**Background**

Steam boilers collect sludge and scale at the bottom, and about once a day the operator blows it out through the drain line. Boiler houses and the fitters who serve them need a hand-operated Y-pattern globe valve for 2 inch drain lines. It must open slowly enough to avoid water hammer, pass dirty water and then shut tight.

**Goals**

- Go from shut to fully open in 5 to 12 turns of the handwheel, and stay where it is left.
- Shut against 13.8 bar with no more than 350 N at the wheel's rim.
- When open, leave at least 60% of the pipe's bore area free (bore 52.5 mm), with as low a sill for scale as practicable.
- Let a fitter renew the parts that wear with the body still in the line.
- Let a stem leak be cured with a spanner while the line is in service.

**Constraints**

- Ports: two in line, 2-11.5 NPT female to ASME B1.20.1, for 60.3 mm pipe. End to end 197 mm within 1 mm, to suit existing lines. The pipes carry the valve.
- Ratings: steam 13.8 bar at 208 °C; cold water 27.6 bar; shell test 41 bar. Usual blow-off is at 11 bar.
- Room: nothing further than 340 mm from the pipe's axis on the wheel side, at any position. At least 75 mm for the hand between wheel and pipe.
- Mass: 10 kg at most, so that one fitter can hold it.
- Surroundings: hot, damp boiler rooms, wet or gloved hands.
- Volume: 3,000 a year.
- Cost: a middle-priced industrial valve; cost matters, but less than service life.
- Maker: a general valve works with iron and non-ferrous foundries, machining, presswork, welding, finishing and pressure testing. It has regular suppliers of forgings, bar, sheet, polymers, seals and fasteners.

**Design reasoning**

## What the daily blow asks of the valve

Pressure comes from below the closure, so the hand works against it. With a 48 mm seat whose contact ring has a mean diameter of 54.5 mm, the thrust is:

- Steam rating: 1.38 MPa × 2,333 mm² = 3.2 kN
- Cold rating: 2.76 MPa × 2,333 mm² = 6.4 kN

I add 2 kN to seat the disc. For strength I allow a hard pull of 36 N m at the wheel, which gives about 9.7 kN of thrust (worked below). The shell must also stand 41 bar.

I keep the seat a little under the pipe's 52.5 mm bore. A full-bore seat would widen the chamber, neck and nut around it, and mass is tight.

## Lean, joint, screw and seat

| Choice | Alternative | Why it loses |
|---|---|---|
| Stem at 45° to the pipe | 30° | On the same stem, hand room is 284.5 × 0.5 − 84 × 0.87 − 30 = 39 mm. Reaching 75 mm takes about 70 mm more stem |
| | 60° | The seat's sill stands 18 mm above the pipe's floor, against 12 mm at 45° |
| Bonnet held by a union nut | Bolted flange | A bolt circle of about 95 mm needs a flange about 115 mm across, against 104 mm for the nut, and several bolts to undo at each disc change |
| | Screwed bonnet | The bonnet turns on its sealing face while it is tightened |
| Stem thread inside the bonnet | Outside thread in a yoke | A yoke around the 55 mm packing nut can't pass through the union nut's 59 mm hole |
| PTFE disc on a bronze seat | Metal on metal | Trapped scale scores both faces, and they need lapping in the line |

## Fitting the stem between pipe and ceiling

I measure heights up the stem from where it crosses the pipe's axis. Hand room puts the shut wheel's rim at 233 mm or more, and the 340 mm limit puts it at 336 mm or less. The pieces between stack up to 284.5 mm.

The stack starts at the union nut. Its foot is at 106 mm, which clears the outlet hexagon by about 5 mm. Then come the bonnet joint at 124 mm, the stem thread, a pocket for the thread to rise into, the packing and its nut.

## A passage that scale can leave

The seat is cut in the body's inner wall. Below it the inlet swells into a bowl, because a straight bore would leave only about 6 mm under the seat's far edge.

Open, the holder's lower edge hangs at least 9.8 mm above the outlet's axis. It cuts about 565 mm² from a passage of 26 mm radius, leaving some 1,550 mm².

The chamber is 70 mm inside and 81 mm outside. Around the seat it is cored to 71 mm, so the wall there is 5 mm. Hoop stress at the shell test is 4.1 × 35.5 / 5 = 29 MPa. The oval bowl also bends, so the stress analysis at 41 bar must cover it.

## Ten turns, and a disc that doesn't scuff

The stem has a 1-6 stub Acme thread, 4.23 mm a turn. The disc lifts 42.3 mm, until the lock nut meets the bonnet. With 0.4 mm of end play to take up first, that is 10.1 turns. Thread overlap is 37.7 mm shut and 28.3 mm open.

The lead angle is 3.2° and the friction angle about 8.8°, so the screw holds itself.

The stem pushes the disc holder through a 12 mm pad and turns freely in it with 0.4 mm of end play. Once the disc touches, the holder can stop while the stem turns on.

Torque per newton of thrust, with friction 0.15:

- Thread: 12.1 mm × tan(3.2° + 8.8°) = 2.6 mm
- Pad: 4 mm × 0.15 = 0.6 mm

With 5 N m of packing drag, shutting at the steam rating takes 5.2 kN × 3.2 mm + 5 = 21.6 N m. That is 270 N at 80 mm radius. The 36 N m pull gives (36 − 5) / 0.0032 = 9.7 kN, or 25 MPa in the stem's 22.2 mm section and 86 MPa on the 12 mm pad, whose wear has to be tested.

The PTFE bears on a land from 49 to 60 mm diameter, 942 mm². The full 9.7 kN with the line empty gives 10 MPa. A cup around the disc limits creep; how much remains at 208 °C has to be tested.

## Keeping steam in at the stem and the joint

Four graphite rings fill the 6.35 mm gap around the stem. The gland can follow them down 8 mm before its rim meets the bonnet.

The bonnet seals metal to metal on a land 1 mm wide. A nut load of 20 kN gives 20,000 / 226 mm² = 88 MPa there, and the shell test lifts with 17 kN.

## Materials and processes at 3,000 a year

This volume pays for patterns, core boxes and turning fixtures, but hardly for forging dies.

| Piece | Material | Process and what it asks |
|---|---|---|
| Body | Phosphor bronze | Sand cast with one core, parted on the plane of symmetry, then turned; even walls, blends, 2 mm of stock. Seat, chamber and neck in one chucking |
| Bonnet | Phosphor bronze | Sand cast with a core, turned from both ends; spigot and stem thread in one chucking |
| Union nut | Phosphor bronze | Sand cast, bored and threaded; a relief behind the thread |
| Disc holder | Phosphor bronze | Turned from bar, milled, drilled, staked; reliefs behind the threads |
| Stem | Silicon bronze C655 | Turned from bar, square milled |
| Gland | Brass C360 | Turned from bar, tumbled |
| Lock and disc nuts | Silicon bronze C655 | Turned from hexagon bar |
| Packing nut | Brass C360 | Turned from hexagon bar |
| Disc | PTFE with 25% glass | Turned from tube |
| Handwheel | Ductile iron | Sand cast, broached, painted |
| Marker disc | Aluminium 5052-H32 | Stamped from 0.8 mm strip, tumbled |

Bought: graphite packing rings, an M14 flange nut for the wheel and a stainless split pin for the disc nut.

## Building from the disc upwards

1. Fit disc, disc nut and split pin to the holder.
2. Stand the stem in the holder, screw down the lock nut and stake it.
3. Grease the stem thread and screw it into the bonnet from below.
4. Lower this trim into the body with the disc wound up, and tighten the union nut.
5. Add packing, gland and packing nut, then wheel, marker disc and wheel nut.
6. Run the travel and pressure-test shell and seat.

To renew the disc, the fitter undoes the union nut and lifts out the whole trim.

## Check against the brief

| Target | Verdict |
|---|---|
| Ports and 197 ± 1 mm | Met: 2-11.5 NPT, 196.9 mm |
| 5 to 12 turns, stays put | Met: 10.1 turns, self-locking |
| No water hammer | Not shown: the surge when a quick hand opens the valve has to be worked out |
| 350 N at 13.8 bar | Met with a greased thread: 270 N, or about 335 N at friction 0.21. A dry thread can exceed it, so the wheel must grow, sized on a washed thread's measured friction |
| 60% of bore area (1,300 mm²) | Met as modelled: about 1,550 mm². To be worked out again with the new crotch and seat ring |
| Low sill | 12 mm above the pipe's floor; an angle just under 45° would lower it and has to be tried |
| 340 mm from the axis | Met: (284.5 + 42.7 + 101.6) × 0.707 = 303 mm open; the larger wheel must stay within the limit |
| 75 mm hand room | Met: 112 mm shut, more when open; the larger wheel will take some of it and must leave 75 mm |
| 10 kg | Met as modelled: 9.0 kg. The new crotch, seat ring and larger wheel may together add 0.9 kg at most, still to be checked |
| Wear parts renewed in line | Met for disc and packing; missed for the seat, which is part of the body and can only be recut. It must become a screwed-in ring that comes out through the neck; its thread, free bore and spanner grip have to be worked out, as the disc nut's corners clear the present bore by only 2 mm, and it adds cost and a joint that can leak |
| Stem leak cured in service | 8 mm of gland travel; to be tested |
| Wet or gloved hands | Not shown: the rim's grip and heat need a trial |
| Service life | Not shown: needs an endurance test of daily blows |
| Pressure ratings and tight shut-off | Missed at the shell test, where the outlet's crotch may yield. Ratings and shut-off are to be tested on the changed body |
| Middle price | Not costed; due before release |

Weak spots, all still open:

- The inner edge of the outlet's crotch may peak near 120 MPa at 27.6 bar, an estimate still to be tested. The bronze may yield there locally at the shell test. The crotch needs a thicker wall or a rounder edge, sized by a stress analysis at 41 bar, where the same estimate gives 178 MPa; this adds mass and may narrow the outlet. The model that follows still lacks this, the seat ring, the larger wheel and a stainless wheel nut, and can't be released until it has them all.
- Shutting against 27.6 bar takes about 400 N. A larger wheel eases this; the buyer must say what pull is allowed.
- The bowl's floor lies 53 mm below the pipe's axis, so some sludge waits there for the next blow. A shallower bowl has to be weighed against the free area under the seat.
- The stem thread sits in line water when the valve is open, and needs fresh grease at each disc change. The larger wheel must allow for grease washed out sooner.
- C360 brass can lose zinc in hot boiler water, and a stripped stem thread would let the drain blow open. The stem, lock nut and disc nut are therefore silicon bronze, with under 2% zinc, which costs more. It can crack under stress in steam above 100 °C, so the stem and both nuts need a long test at 208 °C. The gland and packing nut stay C360: they sit above the packing, where only a leak wets them, but they need inspection, and must change too if they lose zinc in a test.
- The zinc-plated wheel nut on a bronze stem will corrode first if it stays wet. It must become stainless, which isn't in the model yet.
- The open wheel reaches 197 mm past the outlet face, over the pipe, and a larger one will reach further. The buyer is to be asked whether that space is free.

design.py (build123d, millimetres) builds the pieces and their assembly, and ends with product, the parts list, where each made piece names the folder of its shop programs. Its other words: bodies: what moves as one, the first standing still; joins: how the copies of a body hold; joints: a tree, each at 0 in the pose drawn; stops: copies that meet at the end of a range; order: each copy with the way it comes from, and how far; show: about six seconds of the product at work; stands: false if it is held, hung or bolted down; mounted: what a wall, door or bench holds; set: formed after fitting; comes_out: pulls right out; yearly: how many are made in a year; spec: the ratings, loads, sizes and flows of such a product; lead: screwed in along its way.

FILE: design.py
"""Bronze Y-pattern blowdown globe valve, 2 inch, shut. Heights (_Z) run up the stem from where it crosses the pipe's axis."""
import math
from functools import cache

from build123d import *


# Plain threads: major diameter and pitch
INCH = 25.4
NECK_D, NECK_PITCH = 3.375 * INCH, INCH / 12  # 3 3/8-12 UN
SOCKET_D, SOCKET_PITCH = 1.375 * INCH, INCH / 16  # 1 3/8-16 UN
STUD_D, STUD_PITCH = 0.75 * INCH, INCH / 16  # 3/4-16 UNF
TIP_D, TIP_PITCH = 14, 2  # M14
RELIEF, EDGE, LEAD_IN = 0.5, 0.5, 1.5  # an inside relief over the major diameter, a broken edge, a thread's chamfer

# Coarse threads; a groove is (diameter at its mouth, diameter at its root, width at its root, included angle, pitch)
CAP_D, CAP_BORE, CAP_PITCH = 1.875 * INCH, 44.2, INCH / 8  # 1 7/8-8 UN
CAP_MALE = (CAP_D, 43.7, 0.6, 60, CAP_PITCH)
CAP_FEMALE = (CAP_BORE, 47.8, 0.4, 60, CAP_PITCH)
ACME_D, ACME_BORE, ACME_PITCH = INCH, 22.9, INCH / 6  # 1-6 stub Acme, packed with graphite steam grease
ACME_MALE, ACME_FEMALE = (ACME_D, 22.4, 1.75, 29, ACME_PITCH), (ACME_BORE, 25.9, 1.75, 29, ACME_PITCH)  # 0.2 of backlash
PORT_D, PORT_PITCH, PORT_TAPER = 60.1, INCH / 11.5, 1 / 16  # 2-11.5 NPT to ASME B1.20.1, at the mouth
PORT_BORE = PORT_D - 2 * 0.8 * PORT_PITCH  # the standard's thread is 0.8 of a pitch high; crest and root taper alike
PORT_FEMALE = (PORT_BORE, PORT_D, 0.1, 60, PORT_PITCH)

# Body; places along the pipe (_S) count toward the inlet
LEAN, LENGTH, OUTLET_S = 45, 196.9, -106.5
INLET_S = OUTLET_S + LENGTH
END_AF, OUTLET_HEX, INLET_HEX, END_CHAMFER, END_RIDGE, END_BLEND = 71.5, 26, 31, 2.5, 0.5, 5
OUTLET_R, INLET_R, RUN_S = 31, 33.5, range(-88, 65, 8)
BOWL_R, BOWL_S, BOWL_DROP, BOWL_SWELL = 56, 15, 2.5, 0.15
CHAMBER_D, CHAMBER_FOOT_Z, CHAMBER_FOOT_R, BLEND = 81, -10, 14, 10
WEB_OUT, WEB_Z, WEB, WEB_BLEND = 49.5, 98.5, 45, 16
ARROW_S, ARROW_DROP, ARROW_HIGH = -56, 5, 2
ARROW = [(-13, 0), (-5, 4), (-5, 1.4), (4, 1.4), (7, 3.5), (13, 3.5), (11, 0)]
WALL, STOCK, CAST_R = 5, 2, 2  # cast wall, machining stock and smallest cast radius
CHAMBER_BORE, SEAT_BORE, SEAT_RING_D = 70, 48, 60
SEAT_UNDER_Z, FLOOR_Z, SEAT_Z = -5, 1, 5
RUNOUT_D, RUNOUT_Z = 71, 13  # the chamber is cored wider than its bore round the seat, so the holder follows a worn disc down
LINTEL_Z, LINTEL_R, THROAT_D, THROAT = 66, 12, 38, 16  # the chamber's wall ends in a blunt lip over the outlet
NECK_Z, NECK_TOP_Z, NECK_FLARE, LAND_D = 107, 124, 4, 73  # the bonnet seals on a narrow land
PORT_THREAD, PORT_DEPTH, PORT_CORE = 18, 22, 51

# Bonnet and union nut
BONNET_D, COLLAR_D, COLLAR_BLEND, CAP_THREAD_Z = 47, 58, 5, 187
FLANGE_D, FLANGE_TOP_Z, SPIGOT, SPIGOT_PLAY = 82, 131, 4, 0.15
NOSE_D, NOSE_FLARE, ACME_END_Z, POCKET_D, POCKET_CONE, GUIDE_Z, GUIDE_D = 36, 4, 137, 35, 6, 197, 22.5
BOX_D, BOX_Z, BONNET_TOP_Z = 34.9, 206, 233
UNION_AF, UNION_Z, UNION_HIGH, UNION_SHOULDER, UNION_CHAMFER, UNION_CROWN_D, UNION_HOLE, UNION_TURN = 96, 106, 33, 26.5, 2.5, 67, 59, 3
UNION_THREAD = 20
COLLAR_Z, UNION_DEPTH = UNION_Z + UNION_HIGH, FLANGE_TOP_Z - UNION_Z

# Stuffing box
CAP_AF, CAP_Z, CAP_HIGH, CAP_CHAMFER, CAP_TURN = 55, 215, 35, 2.5, 17
CAP_DEPTH, CAP_THREAD, CAP_HOLE = 29, 22, 23
RINGS, RING_FREE, RING_HIGH, NIP = 4, INCH / 4, 5, 1.4  # square packing as bought and squeezed by a fifth; what the new stack still gives
GLAND_D, GLAND_RIM_D, GLAND_RIM = 34.7, 41, 3
GLAND_Z = BOX_Z + RINGS * RING_HIGH
GLAND_HIGH = CAP_Z + CAP_DEPTH - GLAND_Z

# Disc, holder and their nuts
DISC_D, DISC_HOLE, DISC_HIGH, DISC_PLAY = 62, 25, 11, 0.15  # centred on the holder's pilot
DISC_SWELL = 1  # room in the cup for the disc to grow in steam
HOLDER_D, CUP_RIM_Z, HOLDER_BACK_Z, BOSS_D, BOSS_AF, BOSS_Z, HOLDER_TOP_Z = 69, 6, 21, 50, 46, 26, 49
STUD_NECK_D, STUD_NECK, SOCKET_Z, SOCKET_THREAD_Z = 17, 3, 26, 31
DISC_NUT_AF, DISC_NUT_HIGH, NUT_CHAMFER = 1.5 * INCH, 12, 1.5  # tightens on the pilot's shoulder, level with the disc's face
STUD_END_D, STUD_END, PIN_HOLE = 16, 8, 4  # a plain end for the split pin that keeps the nut on
PIN_D, PIN_FOOT_R, PIN_FOOT, PIN_TAIL, PIN_OPEN = 3.6, 5, 42, 11, 60  # ISO 1234 4 x 25: shank, bend into the eye, legs
LOCK_AF, LOCK_HEAD, LOCK_BORE, LOCK_NECK_D, LOCK_NECK, END_PLAY = 1.625 * INCH, 8, 25.8, 32.4, 3, 0.4
LUGS, LUG_LONG, LUG = 2, 10, 1.2  # staked up against the lock nut's flats
CUP_Z, DISC_NUT_Z = SEAT_Z + DISC_HIGH, SEAT_Z - DISC_NUT_HIGH
PIN_Z, STUD_END_Z = DISC_NUT_Z - PIN_HOLE / 2, DISC_NUT_Z - STUD_END

# Stem
STEM_D, STEM_TOP_Z = 22.2, 314
PAD_D, PAD, STEM_COLLAR_D, STEM_COLLAR_Z, JOURNAL_Z = 12, 1, 32, 33, 54
ACME_FROM_Z, ACME_TO_Z, ACME_LEAD_IN, TURNS = 66, 138, 2, 10
SQUARE, SQUARE_PLAY, SQUARE_CORNER_D, TIP_NECK_D, TIP_NECK = 15.9, 0.1, 21, 11, 4
NOSE_Z = HOLDER_TOP_Z + LOCK_HEAD + TURNS * ACME_PITCH
LOCK_SHANK = HOLDER_TOP_Z - STEM_COLLAR_Z - END_PLAY

# Handwheel; its own heights count from the rim's underside
WHEEL_Z, WHEEL_TURN, ARCHES, ARCH_WIDE, ARCH_ROUND, ARCH_DRAFT = 284.5, -5, 12, 12, 3, 2
ARCH_TOP = [(84, 0), (83.5, 10), (80, 20.5), (73, 28), (64, 31), (55, 28), (47.5, 20.5), (44, 11), (43, 0)]
ARCH_UNDER = [(49, 0), (51, 10), (55, 18.5), (62, 22.5), (69, 18.5), (72, 10), (73, 0)]
WINDOW, WINDOW_TOP = [(38, 20.5, 2.8), (90, 8, 5)], 40  # radius, height of the sill, corner radius
SCALLOP_AT, SCALLOP_R = 79, 40
HUB_D, HUB_UNDER, HUB_DRAFT = 45, 7, 10
HUB_TOP, SPOKES, SPOKE_WIDE, SPOKE_HIGH = 10.5, 4, 15, 9
MARKER_D, MARKER_HOLE, MARKER_THICK = 40, 14.5, 0.8
HUB_Z, MARKER_Z = WHEEL_Z - HUB_UNDER, WHEEL_Z + HUB_TOP
SQUARE_TOP_Z = MARKER_Z - TIP_NECK
NUT_AF, NUT_HIGH = 21, 14  # DIN 6923 M14
NUT_FLANGE_D, NUT_FLANGE = 29.9, 2.1  # bridges the hub's square hole

# Where each coarse groove crosses +x of its piece
PORT_GROOVE_Z = -PORT_THREAD - PORT_PITCH / 2
ACME_NUT_Z = ACME_FROM_Z + ACME_PITCH / 2
CAP_GROOVE_Z = CAP_THREAD_Z + CAP_PITCH / 2
CAP_NUT_Z = CAP_GROOVE_Z + CAP_PITCH * (180 + CAP_TURN - WHEEL_TURN) / 360 - CAP_Z

SIN, COS = math.sin(math.radians(LEAN)), math.cos(math.radians(LEAN))
PIPE = Plane((0, 0, 0), x_dir=(COS, 0, SIN), z_dir=(SIN, 0, -COS))
INLET, OUTLET = PIPE.offset(INLET_S), PIPE.offset(OUTLET_S).reverse()
ENDS = [(INLET, INLET_HEX), (OUTLET, OUTLET_HEX)]
AXIS_HIGH = INLET_S * COS + END_AF / 2 * SIN
UP = (Align.CENTER, Align.CENTER, Align.MIN)


def corners(across_flats, sides=6):
    return across_flats / math.cos(math.pi / sides)


def section(*points):
    """Half of a round piece's section, through (diameter, height) corners and back along the axis."""
    with BuildSketch(Plane.XZ) as half:
        Polygon((0, points[0][1]), *[(d / 2, z) for d, z in points], (0, points[-1][1]), align=None)
    return half.sketch


def chamfered(across_flats, high, chamfer_high):
    """The turned outline that takes the corners off both ends of a hexagon."""
    face, over = across_flats - 1, corners(across_flats) + 0.2
    return [(face, 0), (over, chamfer_high), (over, high - chamfer_high), (face, high)]


def hexagon(across_flats, high, chamfer_high):
    with BuildPart() as blank:
        with BuildSketch():
            RegularPolygon(across_flats / 2, 6, major_radius=False)
        extrude(amount=high)
        revolve(section(*chamfered(across_flats, high, chamfer_high)), mode=Mode.INTERSECT)
    return blank.part


def flat_ring(outside, hole, high, z=0):
    with BuildPart() as ring:
        with BuildSketch(Plane.XY.offset(z)):
            Circle(outside / 2)
            Circle(hole / 2, mode=Mode.SUBTRACT)
        extrude(amount=high)
    return ring.part


def cut_helix(groove, z, low, high, taper=0, on=Plane.XY):
    """Cuts the whole turns of a groove that reach between two heights; one of them starts on +x at z. With a taper, its diameters hold at height 0."""
    mouth_d, root_d, tip, angle, pitch = groove
    deep = (mouth_d - root_d) / 2 + math.copysign(0.05, mouth_d - root_d)
    half = tip / 2 + abs(deep) * math.tan(math.radians(angle / 2))
    for k in range(math.floor((low - z) / pitch), math.ceil((high - z) / pitch)):
        start = z + k * pitch
        root = (root_d + start * taper) / 2
        with BuildPart(mode=Mode.PRIVATE) as turn:
            with BuildLine():
                Helix(pitch, pitch, root, cone_angle=math.degrees(math.atan(taper / 2)))
            with BuildSketch(Plane.XZ):
                Polygon((root, -tip / 2), (root + deep, -half), (root + deep, half), (root, tip / 2), align=None)
            sweep(is_frenet=True)
        add(on * Pos(0, 0, start) * turn.part, mode=Mode.SUBTRACT)


def run(wall):
    """The run from port to port, with the bowl swelling under it."""
    with BuildPart() as tube:
        for s in RUN_S:
            top = OUTLET_R + (INLET_R - OUTLET_R) * min(max(s / CHAMBER_D + 0.5, 0), 1) - wall
            deep = max(top, BOWL_DROP + math.sqrt(max((BOWL_R - wall) ** 2 - (s - BOWL_S) ** 2, 0)))
            with BuildSketch(PIPE.offset(s)), Locations(((top - deep) / 2, 0)):
                Ellipse((top + deep) / 2, top + BOWL_SWELL * (deep - top))
        loft()
    return tube.part


def pipe_end(length):
    """A spanner hexagon; its two flats across the parting line have draft."""
    flat, corner = END_AF / 2, corners(END_AF) / 2
    half = [(flat + END_RIDGE, 0), (flat, corner / 2), (0, corner), (-flat, corner / 2)]
    with BuildPart() as end:
        with BuildSketch() as flats:
            Polygon(*half, *[(-x, -y) for x, y in half], align=None)
            fillet(flats.vertices().filter_by(lambda v: abs(v.Y) > 1), CAST_R)
        extrude(amount=length)
        revolve(section(*chamfered(END_AF, length, END_CHAMFER)), mode=Mode.INTERSECT)
        revolve(section((END_AF - 2, 0), (END_AF - 2 - 2 * END_BLEND, -END_BLEND)))
    return end.part


def web():
    """Fills the crotch between the outlet and the neck, and blends into the chamber at both sides."""
    with BuildPart() as fill:
        with BuildSketch() as plan:
            Circle(CHAMBER_D / 2 - EDGE / 2)
            Rectangle(LENGTH, corners(END_AF) / 2 + 2, align=(Align.MAX, Align.CENTER))
            fillet(plan.vertices().group_by(Axis.X)[1], WEB_BLEND)
        extrude(amount=NECK_Z)
        with BuildSketch(Plane.XZ):
            Polygon((-WEB_OUT, WEB_Z), (-WEB_OUT, WEB_Z - WEB), (0, WEB_Z - WEB), (0, WEB_Z), align=None)
        extrude(amount=CHAMBER_D / 2, both=True, taper=1.5, mode=Mode.INTERSECT)
    return fill.part


NECK = [(LAND_D, NECK_TOP_Z), (NECK_D - 2 * LEAD_IN, NECK_TOP_Z - EDGE), (NECK_D, NECK_TOP_Z - EDGE - LEAD_IN), (NECK_D, NECK_Z)]
CHAMBER = [(CHAMBER_BORE + 2 * EDGE, NECK_TOP_Z), (CHAMBER_BORE, NECK_TOP_Z - EDGE), (CHAMBER_BORE, SEAT_Z),
           (SEAT_BORE + 2 * EDGE, SEAT_Z), (SEAT_BORE, SEAT_Z - EDGE), (SEAT_BORE, SEAT_UNDER_Z)]
PORT_RELIEF_D = PORT_D - PORT_THREAD * PORT_TAPER + RELIEF
PORT = [(PORT_D + 2 * EDGE, 0), *[(PORT_BORE - deep * PORT_TAPER, -deep) for deep in (PORT_PITCH, PORT_THREAD)]]


@cache
def body_outside():
    with BuildPart() as body:
        revolve(section(*NECK, (CHAMBER_D, NECK_Z - NECK_FLARE), (CHAMBER_D, CHAMBER_FOOT_Z)))
        fillet(body.edges().sort_by(Axis.Z)[0], CHAMBER_FOOT_R)
        add(run(0))
        fillet(body.edges(Select.NEW), BLEND)
        for port, length in ENDS:
            with Locations(port.offset(-length)):
                add(pipe_end(length))
        add(web())
        # Flow arrow
        with BuildSketch(Plane(PIPE.from_local_coords((-ARROW_DROP, OUTLET_R - ARROW_HIGH, ARROW_S)), x_dir=PIPE.z_dir, z_dir=(0, -1, 0))):
            Polygon(*[(u, -v) for u, v in ARROW], *ARROW[-2:0:-1], align=None)
        extrude(amount=2 * ARROW_HIGH, taper=5)
    return body.part


@cache
def body_passages():
    # The cored room: two passages, with the seat wall and its raised ring between them
    cored, cored_seat, ring_top = CHAMBER_BORE - 2 * STOCK, SEAT_BORE - 2 * STOCK, SEAT_Z + STOCK
    with BuildPart() as chamber:
        revolve(section((RUNOUT_D, FLOOR_Z), (RUNOUT_D, ring_top), (cored, RUNOUT_Z), (cored, NECK_TOP_Z)))
        fillet(chamber.edges().sort_by(Axis.Z)[0], CAST_R)
    with BuildPart() as room:
        add(run(WALL))
        revolve(section((LENGTH, SEAT_UNDER_Z), (LENGTH, FLOOR_Z)), mode=Mode.SUBTRACT)
        fillet(room.edges(Select.NEW), 3 * CAST_R)
        revolve(section((LENGTH, LINTEL_Z), (LENGTH, NECK_TOP_Z)), mode=Mode.SUBTRACT)
        fillet(room.edges(Select.NEW).sort_by(Axis.X)[-1], LINTEL_R)
        add(chamber.part)
        revolve(section((SEAT_RING_D + EDGE, FLOOR_Z), (SEAT_RING_D - EDGE / 2, ring_top)), mode=Mode.SUBTRACT)
        fillet(room.edges(Select.LAST).filter_by(lambda e: e.is_closed).sort_by(Axis.Z)[0], CAST_R)
        revolve(section((cored_seat, SEAT_UNDER_Z), (cored_seat, ring_top)))
    return room.part


def port_core(length):
    floor = STOCK - length
    with BuildPart() as core:
        revolve(section((THROAT_D, floor - THROAT), (THROAT_D, floor), (PORT_CORE, floor), (PORT_CORE, 0)))
        fillet(core.edges().filter_by_position(Axis.Z, floor - 0.1, floor + 0.1), CAST_R + 1)
    return core.part


def make_body():
    with BuildPart() as body:
        add(body_outside())
        add(body_passages(), mode=Mode.SUBTRACT)
        revolve(section(*CHAMBER), mode=Mode.SUBTRACT)
        for port, length in ENDS:
            add(port * port_core(length), mode=Mode.SUBTRACT)
            revolve(port * section(*PORT, (PORT_RELIEF_D, -PORT_THREAD), (PORT_RELIEF_D, -PORT_DEPTH)), Axis(port.origin, port.z_dir), mode=Mode.SUBTRACT)
            cut_helix(PORT_FEMALE, PORT_GROOVE_Z, PORT_GROOVE_Z, PORT_PITCH / 2, PORT_TAPER, Plane(port.origin, x_dir=(0, -1, 0), z_dir=port.z_dir))
    return body.part


SPIGOT_D, SPIGOT_Z = CHAMBER_BORE - SPIGOT_PLAY, NECK_TOP_Z - SPIGOT
BONNET_FOOT = [(NOSE_D - 2 * EDGE, NOSE_Z), (NOSE_D, NOSE_Z + EDGE), (NOSE_D, SPIGOT_Z - NOSE_FLARE), (NOSE_D + 2 * NOSE_FLARE, SPIGOT_Z), (SPIGOT_D - 2 * EDGE, SPIGOT_Z),
               (SPIGOT_D, SPIGOT_Z + EDGE), (SPIGOT_D, NECK_TOP_Z), (FLANGE_D, NECK_TOP_Z), (FLANGE_D, FLANGE_TOP_Z)]
BONNET_HEAD = [(CAP_D - 2 * CAP_CHAMFER, BONNET_TOP_Z), (CAP_D, BONNET_TOP_Z - CAP_CHAMFER), (CAP_D, CAP_THREAD_Z)]
BOX = [(BOX_D + 2 * EDGE, BONNET_TOP_Z), (BOX_D, BONNET_TOP_Z - EDGE), (BOX_D, BOX_Z), (GUIDE_D, BOX_Z), (GUIDE_D, GUIDE_Z)]
POCKET = [(POCKET_D, GUIDE_Z - POCKET_CONE), (POCKET_D, ACME_END_Z + POCKET_CONE)]
NOSE_BORE = [(ACME_BORE + 2 * ACME_LEAD_IN, NOSE_Z), (ACME_BORE, NOSE_Z + ACME_LEAD_IN), (ACME_BORE, ACME_END_Z)]


def make_bonnet():
    with BuildPart() as bonnet:
        revolve(section(*BONNET_FOOT, (COLLAR_D, FLANGE_TOP_Z), (COLLAR_D, COLLAR_Z), (BONNET_D, COLLAR_Z), (BONNET_D, CAP_THREAD_Z), *BONNET_HEAD[::-1]))
        fillet(bonnet.edges().filter_by_position(Axis.Z, COLLAR_Z - 0.1, COLLAR_Z + 0.1).sort_by(SortBy.LENGTH)[0], COLLAR_BLEND)
        revolve(section(*BOX, *POCKET, *NOSE_BORE[::-1]), mode=Mode.SUBTRACT)
        cut_helix(ACME_FEMALE, ACME_NUT_Z, NOSE_Z - ACME_PITCH, ACME_END_Z + ACME_PITCH)
        cut_helix(CAP_MALE, CAP_GROOVE_Z, CAP_GROOVE_Z, BONNET_TOP_Z)
    return bonnet.part


UNION_OVER = corners(UNION_AF, 8) + 0.2
UNION = [(UNION_AF - 1, 0), (UNION_OVER, UNION_CHAMFER), (UNION_OVER, UNION_SHOULDER), (UNION_AF - 1, UNION_SHOULDER + UNION_CHAMFER), (UNION_CROWN_D, UNION_HIGH)]


def make_union_nut():
    with BuildPart() as nut:
        with BuildSketch():
            RegularPolygon(UNION_AF / 2, 8, major_radius=False)
        extrude(amount=UNION_HIGH)
        revolve(section(*UNION), mode=Mode.INTERSECT)
        revolve(section((NECK_D, 0), (NECK_D, UNION_THREAD), (NECK_D + RELIEF, UNION_THREAD), (NECK_D + RELIEF, UNION_DEPTH)), mode=Mode.SUBTRACT)
        Hole(UNION_HOLE / 2)
    return nut.part


STEM_FOOT = [(PAD_D, SOCKET_Z), (STEM_COLLAR_D, SOCKET_Z + PAD), (STEM_COLLAR_D, STEM_COLLAR_Z)]
STEM_SCREW = [(STEM_D, ACME_FROM_Z - ACME_LEAD_IN), (ACME_D, ACME_FROM_Z)]
STEM_SHANK = [(STEM_D, HUB_Z), (STEM_D, ACME_TO_Z + ACME_LEAD_IN), (ACME_D, ACME_TO_Z)]
STEM_TIP = [(TIP_D - 2 * LEAD_IN, STEM_TOP_Z), (TIP_D, STEM_TOP_Z - LEAD_IN), (TIP_D, SQUARE_TOP_Z), (SQUARE_CORNER_D, SQUARE_TOP_Z), (SQUARE_CORNER_D, HUB_Z)]


def make_stem():
    with BuildPart() as stem:
        revolve(section(*STEM_FOOT, (ACME_D, STEM_COLLAR_Z), (ACME_D, JOURNAL_Z), (STEM_D, JOURNAL_Z), *STEM_SCREW, *STEM_SHANK[::-1], *STEM_TIP[::-1]))
        cut_helix(ACME_MALE, ACME_FROM_Z, ACME_FROM_Z - ACME_LEAD_IN, ACME_TO_Z + ACME_PITCH)
        add(flat_ring(STEM_D, TIP_NECK_D, TIP_NECK, SQUARE_TOP_Z), mode=Mode.SUBTRACT)
        with BuildSketch(Plane.XY.offset(HUB_Z)):
            Circle(STEM_D)
            Rectangle(SQUARE, SQUARE, mode=Mode.SUBTRACT)
        extrude(amount=SQUARE_TOP_Z - HUB_Z, mode=Mode.SUBTRACT)
    return stem.part

CAP_MOUTH = [(CAP_D + 1, 0), (CAP_BORE, (CAP_D + 1 - CAP_BORE) / 2)]


def make_packing_nut():
    with BuildPart() as nut:
        add(hexagon(CAP_AF, CAP_HIGH, CAP_CHAMFER))
        revolve(section(*CAP_MOUTH, (CAP_BORE, CAP_THREAD), (CAP_D + RELIEF, CAP_THREAD), (CAP_D + RELIEF, CAP_DEPTH)), mode=Mode.SUBTRACT)
        Hole(CAP_HOLE / 2)
        cut_helix(CAP_FEMALE, CAP_NUT_Z, -CAP_PITCH / 2, CAP_THREAD + CAP_PITCH / 2)
    return nut.part


GLAND = [(GLAND_D - 2 * EDGE, 0), (GLAND_D, EDGE), (GLAND_D, GLAND_HIGH - GLAND_RIM), (GLAND_RIM_D, GLAND_HIGH - GLAND_RIM), (GLAND_RIM_D, GLAND_HIGH)]

def make_gland():
    with BuildPart() as gland:
        revolve(section(*GLAND))
        Hole(GUIDE_D / 2)
    return gland.part


def make_packing_ring():
    """As bought; the gland squeezes it to RING_HIGH."""
    return flat_ring(BOX_D, STEM_D, RING_FREE, (RING_HIGH - RING_FREE) / 2)


def make_disc():
    return flat_ring(DISC_D, DISC_HOLE, DISC_HIGH)


CUP_D, PILOT_D = DISC_D + DISC_SWELL, DISC_HOLE - DISC_PLAY
HOLDER_FOOT = [(STUD_END_D - 2 * EDGE, STUD_END_Z), (STUD_END_D, STUD_END_Z + EDGE), (STUD_END_D, DISC_NUT_Z), (STUD_D, DISC_NUT_Z + LEAD_IN), (STUD_D, SEAT_Z),
               (PILOT_D, SEAT_Z), (PILOT_D, CUP_RIM_Z), (HOLDER_D - 2 * EDGE, CUP_RIM_Z), (HOLDER_D, CUP_RIM_Z + EDGE)]
HOLDER_HEAD = [(BOSS_D - 2 * EDGE, HOLDER_TOP_Z), (BOSS_D, HOLDER_TOP_Z - EDGE), (BOSS_D, BOSS_Z), (HOLDER_D, HOLDER_BACK_Z)]


def holder_blank():
    with BuildPart() as holder:
        revolve(section(*HOLDER_FOOT, *HOLDER_HEAD[::-1]))
        add(flat_ring(PILOT_D, STUD_NECK_D, STUD_NECK, SEAT_Z - STUD_NECK), mode=Mode.SUBTRACT)
        add(flat_ring(CUP_D, PILOT_D, CUP_Z - CUP_RIM_Z, CUP_RIM_Z), mode=Mode.SUBTRACT)
        revolve(section((SOCKET_D + RELIEF, SOCKET_Z), (SOCKET_D + RELIEF, SOCKET_THREAD_Z), (SOCKET_D, SOCKET_THREAD_Z), (SOCKET_D, HOLDER_TOP_Z)), mode=Mode.SUBTRACT)
        # Spanner flats
        with BuildSketch(Plane.XY.offset(SOCKET_THREAD_Z)):
            Circle(HOLDER_D / 2)
            Rectangle(BOSS_AF, HOLDER_D + 1, mode=Mode.SUBTRACT)
        extrude(amount=HOLDER_TOP_Z - SOCKET_THREAD_Z, mode=Mode.SUBTRACT)
        with Locations(Plane.YZ.shift_origin((0, 0, PIN_Z))):
            Hole(PIN_HOLE / 2)
    return holder.part


def make_disc_holder():
    """The holder as staked to its lock nut; the disc is renewed from the other end."""
    with BuildPart() as holder:
        add(holder_blank())
        with Locations((0, 0, HOLDER_TOP_Z)):
            with PolarLocations(LOCK_AF / 2 + LUG / 2, LUGS, start_angle=90):
                Box(LUG, LUG_LONG, LUG, align=UP)
            with PolarLocations(LOCK_AF / 2 + 3 * LUG / 2, LUGS, start_angle=90):
                Box(LUG, LUG_LONG, 2 * LUG, mode=Mode.SUBTRACT)
    return holder.part


LOCK_FOOT = [(SOCKET_D - 2 * LEAD_IN, -LOCK_SHANK), (SOCKET_D, LEAD_IN - LOCK_SHANK)]


def make_lock_nut():
    with BuildPart() as nut:
        add(hexagon(LOCK_AF, LOCK_HEAD, NUT_CHAMFER))
        revolve(section(*LOCK_FOOT, (SOCKET_D, -LOCK_NECK), (LOCK_NECK_D, -LOCK_NECK), (LOCK_NECK_D, 0)))
        Hole(LOCK_BORE / 2)
    return nut.part


def make_disc_nut():
    with BuildPart() as nut:
        add(hexagon(DISC_NUT_AF, DISC_NUT_HIGH, NUT_CHAMFER))
        Hole(STUD_D / 2)
    return nut.part


def make_split_pin():
    """Half-round wire, as fitted: it lies along x through the stud, and its legs are bent apart."""
    reach, gap = STUD_END_D / 2 - PIN_HOLE / 4, PIN_D / 100
    with BuildPart() as pin:
        with BuildLine():
            leg = Line((reach, gap), (-reach, gap))
            bend = JernArc(leg @ 1, leg % 1, PIN_D, -PIN_OPEN)
            Line(bend @ 1, bend @ 1 + bend % 1 * (PIN_TAIL - bend.length))
            foot = JernArc(leg @ 0, -(leg % 0), PIN_FOOT_R, PIN_FOOT)
            JernArc(foot @ 1, foot % 1, (foot @ 1).Y / math.cos(math.radians(PIN_FOOT)), -90 - PIN_FOOT)
        with BuildSketch(Plane.YZ.offset(reach)), Locations((gap, 0)):
            Circle(PIN_D / 2 - gap)
            Rectangle(PIN_D, PIN_D, align=(Align.MAX, Align.CENTER), mode=Mode.SUBTRACT)
        sweep()
        mirror(about=Plane.XZ)
    return pin.part


def hub_d(z):
    """The hub is widest at the parting line, just above the rim's rounded underside."""
    return HUB_D - 2 * abs(z - CAST_R) * math.tan(math.radians(HUB_DRAFT))


@cache
def wheel_casting():
    half, lean = math.pi / ARCHES, WINDOW_TOP * math.tan(math.radians(ARCH_DRAFT))
    with BuildPart() as gap:  # the window and the scallop between two arches
        for r, sill, corner in WINDOW:
            side = r * math.tan(half) - ARCH_WIDE / 2 / math.cos(half) - lean / 3
            with BuildSketch(Plane.YZ.offset(r)) as window:
                Polygon((-side, sill), (side, sill), (side + lean, WINDOW_TOP), (-side - lean, WINDOW_TOP), align=None)
                fillet(window.vertices().group_by(Axis.Y)[0], corner)
        loft(ruled=True)
        with Locations((SCALLOP_AT + SCALLOP_R, 0, -1)):
            Cone(SCALLOP_R, SCALLOP_R + lean, WINDOW_TOP, align=UP)
    with BuildPart() as spoke:
        with BuildSketch(Plane.YZ.offset(HUB_D / 4)):
            with BuildLine():
                EllipticalCenterArc((0, CAST_R), SPOKE_WIDE / 2, SPOKE_HIGH - CAST_R, start_angle=0, arc_size=180)
                EllipticalCenterArc((0, CAST_R), SPOKE_WIDE / 2, CAST_R - EDGE, start_angle=180, arc_size=180)
            make_face()
        extrude(amount=(ARCH_UNDER[0][0] + ARCH_TOP[-1][0]) / 2 + 0.5 - HUB_D / 4)
    with BuildPart() as wheel:
        with BuildSketch(Plane.XZ):
            with BuildLine():
                Spline(*ARCH_TOP)
                Line(ARCH_TOP[-1], ARCH_UNDER[0])
                Spline(*ARCH_UNDER)
                Line(ARCH_UNDER[-1], ARCH_TOP[0])
            make_face()
        revolve()
        with PolarLocations(0, ARCHES, start_angle=180 / ARCHES):
            add(gap.part, mode=Mode.SUBTRACT)
        fillet(wheel.edges(Select.NEW).filter_by(lambda e: e.center().Z > 1), ARCH_ROUND)
        fillet(wheel.edges().filter_by_position(Axis.Z, -0.1, 0.1), CAST_R)
        revolve(section(*[(hub_d(z), z) for z in (-HUB_UNDER, CAST_R, HUB_TOP)]))
        fillet(wheel.edges().sort_by(Axis.Z)[0], CAST_R)
        with PolarLocations(0, SPOKES):
            add(spoke.part)
    return wheel.part


def make_handwheel():
    with BuildPart() as wheel:
        add(wheel_casting())
        Box(SQUARE + SQUARE_PLAY, SQUARE + SQUARE_PLAY, 4 * HUB_TOP, mode=Mode.SUBTRACT)
    return wheel.part


def make_marker_disc():
    return flat_ring(MARKER_D, MARKER_HOLE, MARKER_THICK)


def make_wheel_nut():
    with BuildPart() as nut:
        add(hexagon(NUT_AF, NUT_HIGH, NUT_CHAMFER))
        revolve(section((NUT_FLANGE_D, 0), (NUT_FLANGE_D, NUT_FLANGE), (NUT_AF - 1, 2 * NUT_FLANGE)))
        Hole(TIP_D / 2)
    return nut.part


def at(z=0, turn=0):
    return Location((0, 0, AXIS_HIGH + z), (0, 0, turn))


def point(z):
    return [0, 0, AXIS_HIGH + z]


def thread(male, d, pitch, low, high):
    return {"male": male, "d": d, "pitch": pitch, "from": [0, 0, low], "to": [0, 0, high]}


if __name__ == "__main__":
    ring = make_packing_ring()
    assembly = Compound(children=[
        at() * make_body(),  # Body-1
        at(0, WHEEL_TURN) * make_bonnet(),  # Bonnet-1
        at(UNION_Z, UNION_TURN) * make_union_nut(),  # Union nut-1
        *[at(BOX_Z + k * RING_HIGH) * ring for k in range(RINGS)],  # Packing ring
        at(GLAND_Z) * make_gland(),  # Gland-1
        at(CAP_Z, CAP_TURN) * make_packing_nut(),  # Packing nut-1
        at(0, WHEEL_TURN) * make_stem(),  # Stem-1
        at(WHEEL_Z, WHEEL_TURN) * make_handwheel(),  # Handwheel-1
        at(MARKER_Z) * make_marker_disc(),  # Marker disc-1
        at(MARKER_Z + MARKER_THICK) * make_wheel_nut(),  # Wheel nut-1
        at() * make_disc_holder(),  # Disc holder-1
        at(HOLDER_TOP_Z) * make_lock_nut(),  # Lock nut-1
        at(SEAT_Z) * make_disc(),  # Disc-1
        at(DISC_NUT_Z) * make_disc_nut(),  # Disc nut-1
        at(PIN_Z) * make_split_pin(),  # Split pin-1
    ])

BRONZE = "phosphor bronze"
BRASS = "brass C360"
SILICON_BRONZE = "silicon bronze C655"  # hardly any zinc to lose in boiler water
ABOVE, BELOW, OPEN = [0, 0, 1], [0, 0, -1], 360 * TURNS
TAKEN_UP, CAP_OFF = -360 * NIP / CAP_PITCH, 360 * (BONNET_TOP_Z - CAP_Z) / CAP_PITCH
FLOW_IN, FLOW_OUT = [list(port.origin - port.z_dir * 2 * PORT_THREAD + Vector(point(0))) for port in (INLET, OUTLET)]

product = {
    "name": "Y-pattern blowdown globe valve, 2 inch",
    "yearly": 3000,
    "pieces": {
        "Body": {"folder": "body", "material": BRONZE, "finish": "bronze", "threads": [thread(True, NECK_D, NECK_PITCH, NECK_Z, NECK_TOP_Z)]},
        "Bonnet": {"folder": "bonnet", "material": BRONZE, "finish": "bronze"},
        "Union nut": {"folder": "union_nut", "material": BRONZE, "finish": "bronze", "threads": [thread(False, NECK_D, NECK_PITCH, 0, UNION_THREAD)]},
        "Packing ring": {"bought": "braided graphite packing ring 7/8 x 1 3/8 x 1/4 in", "material": "braided graphite cord", "grams": 5,
                         "finish": "dark grey plastic"},  # bare graphite; each ring is cut through, and the cuts are staggered
        "Gland": {"folder": "gland", "material": BRASS, "finish": "brass"},
        "Packing nut": {"folder": "packing_nut", "material": BRASS, "finish": "brass"},
        "Stem": {"folder": "stem", "material": SILICON_BRONZE, "finish": "bronze", "threads": [thread(True, TIP_D, TIP_PITCH, SQUARE_TOP_Z + TIP_NECK, STEM_TOP_Z)]},
        "Handwheel": {"folder": "handwheel", "material": "ductile iron", "finish": "#d8141e paint"},
        "Marker disc": {"folder": "marker_disc", "material": "aluminium 5052-H32", "finish": "aluminium"},
        "Wheel nut": {"bought": "flange nut M14, smooth, class 8, zinc plated, DIN 6923", "material": "steel, class 8", "finish": "zinc steel", "grams": 35,
                      "threads": [thread(False, TIP_D, TIP_PITCH, 0, NUT_HIGH)]},  # tightened to 20 N m
        "Disc holder": {"folder": "disc_holder", "material": BRONZE, "finish": "bronze", "set": True, "threads": [
            thread(False, SOCKET_D, SOCKET_PITCH, SOCKET_THREAD_Z, HOLDER_TOP_Z), thread(True, STUD_D, STUD_PITCH, DISC_NUT_Z + LEAD_IN, SEAT_Z - STUD_NECK)]},
        "Lock nut": {"folder": "lock_nut", "material": SILICON_BRONZE, "finish": "bronze", "threads": [thread(True, SOCKET_D, SOCKET_PITCH, -LOCK_SHANK, -LOCK_NECK)]},
        "Disc": {"folder": "disc", "material": "PTFE", "finish": "white plastic"},  # the steam grade, with 25% of glass fibre
        "Disc nut": {"folder": "disc_nut", "material": SILICON_BRONZE, "finish": "bronze", "threads": [thread(False, STUD_D, STUD_PITCH, 0, DISC_NUT_HIGH)]},
        "Split pin": {"bought": "opened split pin ISO1234 4 x 25, in 16 mm pin, stainless steel A2", "material": "stainless steel 304", "finish": "stainless steel", "grams": 3,
                      "set": True},  # goes in straight, and is then opened
    },
    "bodies": {
        "frame": ["Body-1"],
        "stem": ["Stem-1", "Handwheel-1", "Marker disc-1", "Wheel nut-1"],
        "disc": ["Disc holder-1", "Lock nut-1", "Disc-1", "Disc nut-1", "Split pin-1"],
        "gland": ["Packing nut-1", "Gland-1"],
    },
    "joins": [["Disc holder-1", "Lock nut-1", "stake"]],
    "joints": [
        {"name": "wheel", "type": "screw", "on": "frame", "moves": "stem", "at": point(ACME_TO_Z), "axis": ABOVE, "pitch": ACME_PITCH, "range": [0, OPEN]},
        {"name": "swivel", "type": "hinge", "on": "stem", "moves": "disc", "at": point(STEM_COLLAR_Z), "axis": ABOVE},  # also floats by END_PLAY and rocks a degree
        {"name": "packing", "type": "screw", "on": "frame", "moves": "gland", "at": point(CAP_Z), "axis": ABOVE, "pitch": CAP_PITCH, "range": [TAKEN_UP, CAP_OFF], "comes_out": True},
    ],
    "stops": [
        {"joint": "wheel", "at": 0, "between": ["Disc-1", "Body-1"]},
        {"joint": "wheel", "at": OPEN, "between": ["Lock nut-1", "Bonnet-1"]},
        {"joint": "packing", "at": TAKEN_UP, "between": ["Gland-1", f"Packing ring-{RINGS}"]},  # as the packing wears, the gland follows it 8 mm, until its rim meets the bonnet
    ],
    "order": [
        {"put": ["Body-1"]},
        {"group": "trim", "steps": [
            {"put": ["Disc holder-1"]},
            {"put": ["Disc-1"], "from": BELOW, "travel": 30},
            {"put": ["Disc nut-1"], "from": BELOW, "travel": 25},
            {"put": ["Split pin-1"], "from": [1, 0, 0], "travel": 35},
            {"put": ["Stem-1"], "from": ABOVE, "travel": 25},
            {"put": ["Lock nut-1"], "from": ABOVE, "travel": 285},
            {"put": ["Bonnet-1"], "path": [[0, 0, 12 * ACME_PITCH], [0, 0, 175]], "lead": ACME_PITCH, "at": point(NOSE_Z)},
        ]},
        {"put": ["@trim"], "from": ABOVE, "travel": 140},  # goes in with the valve open, which is shut once the union nut is tight
        {"put": ["Union nut-1"], "from": ABOVE, "travel": 215},
        *[{"put": [f"Packing ring-{k + 1}"], "from": ABOVE, "travel": 115} for k in range(RINGS)],
        {"put": ["Gland-1"], "from": ABOVE, "travel": 95},
        {"put": ["Packing nut-1"], "path": [[0, 0, 7 * CAP_PITCH], [0, 0, 80]], "lead": CAP_PITCH, "at": point(CAP_Z)},
        {"put": ["Handwheel-1"], "from": ABOVE, "travel": 45},
        {"put": ["Marker disc-1"], "from": ABOVE, "travel": 30},
        {"put": ["Wheel nut-1"], "from": ABOVE, "travel": 30},
    ],
    "show": [{"move": {"wheel": OPEN}, "seconds": 3}, {"move": {"wheel": 0}, "seconds": 3}],
    "stands": False,
    "mounted": ["Body-1"],
    "spec": {
        "grams": 9000,
        "mates": [["Body-1", "2 NPT"]],  # both ports
        "loads": [{"in": "Body-1", "bar": 27.6}, {"in": "Bonnet-1", "bar": 27.6}, {"joint": "wheel", "newton_metres": 36},
                  {"on": "Disc holder-1", "newtons": 6400, "way": ABOVE}],  # the cold rating's thrust on the shut valve
        "flows": [{"of": medium, "bar": bar, "in": FLOW_IN, "out": FLOW_OUT, "open": {"wheel": OPEN}, "shut": {"wheel": 0}, "bore": 45}  # past the outlet's lip
                  for medium, bar in (("steam", 13.8), ("water", 27.6))],
    },
}
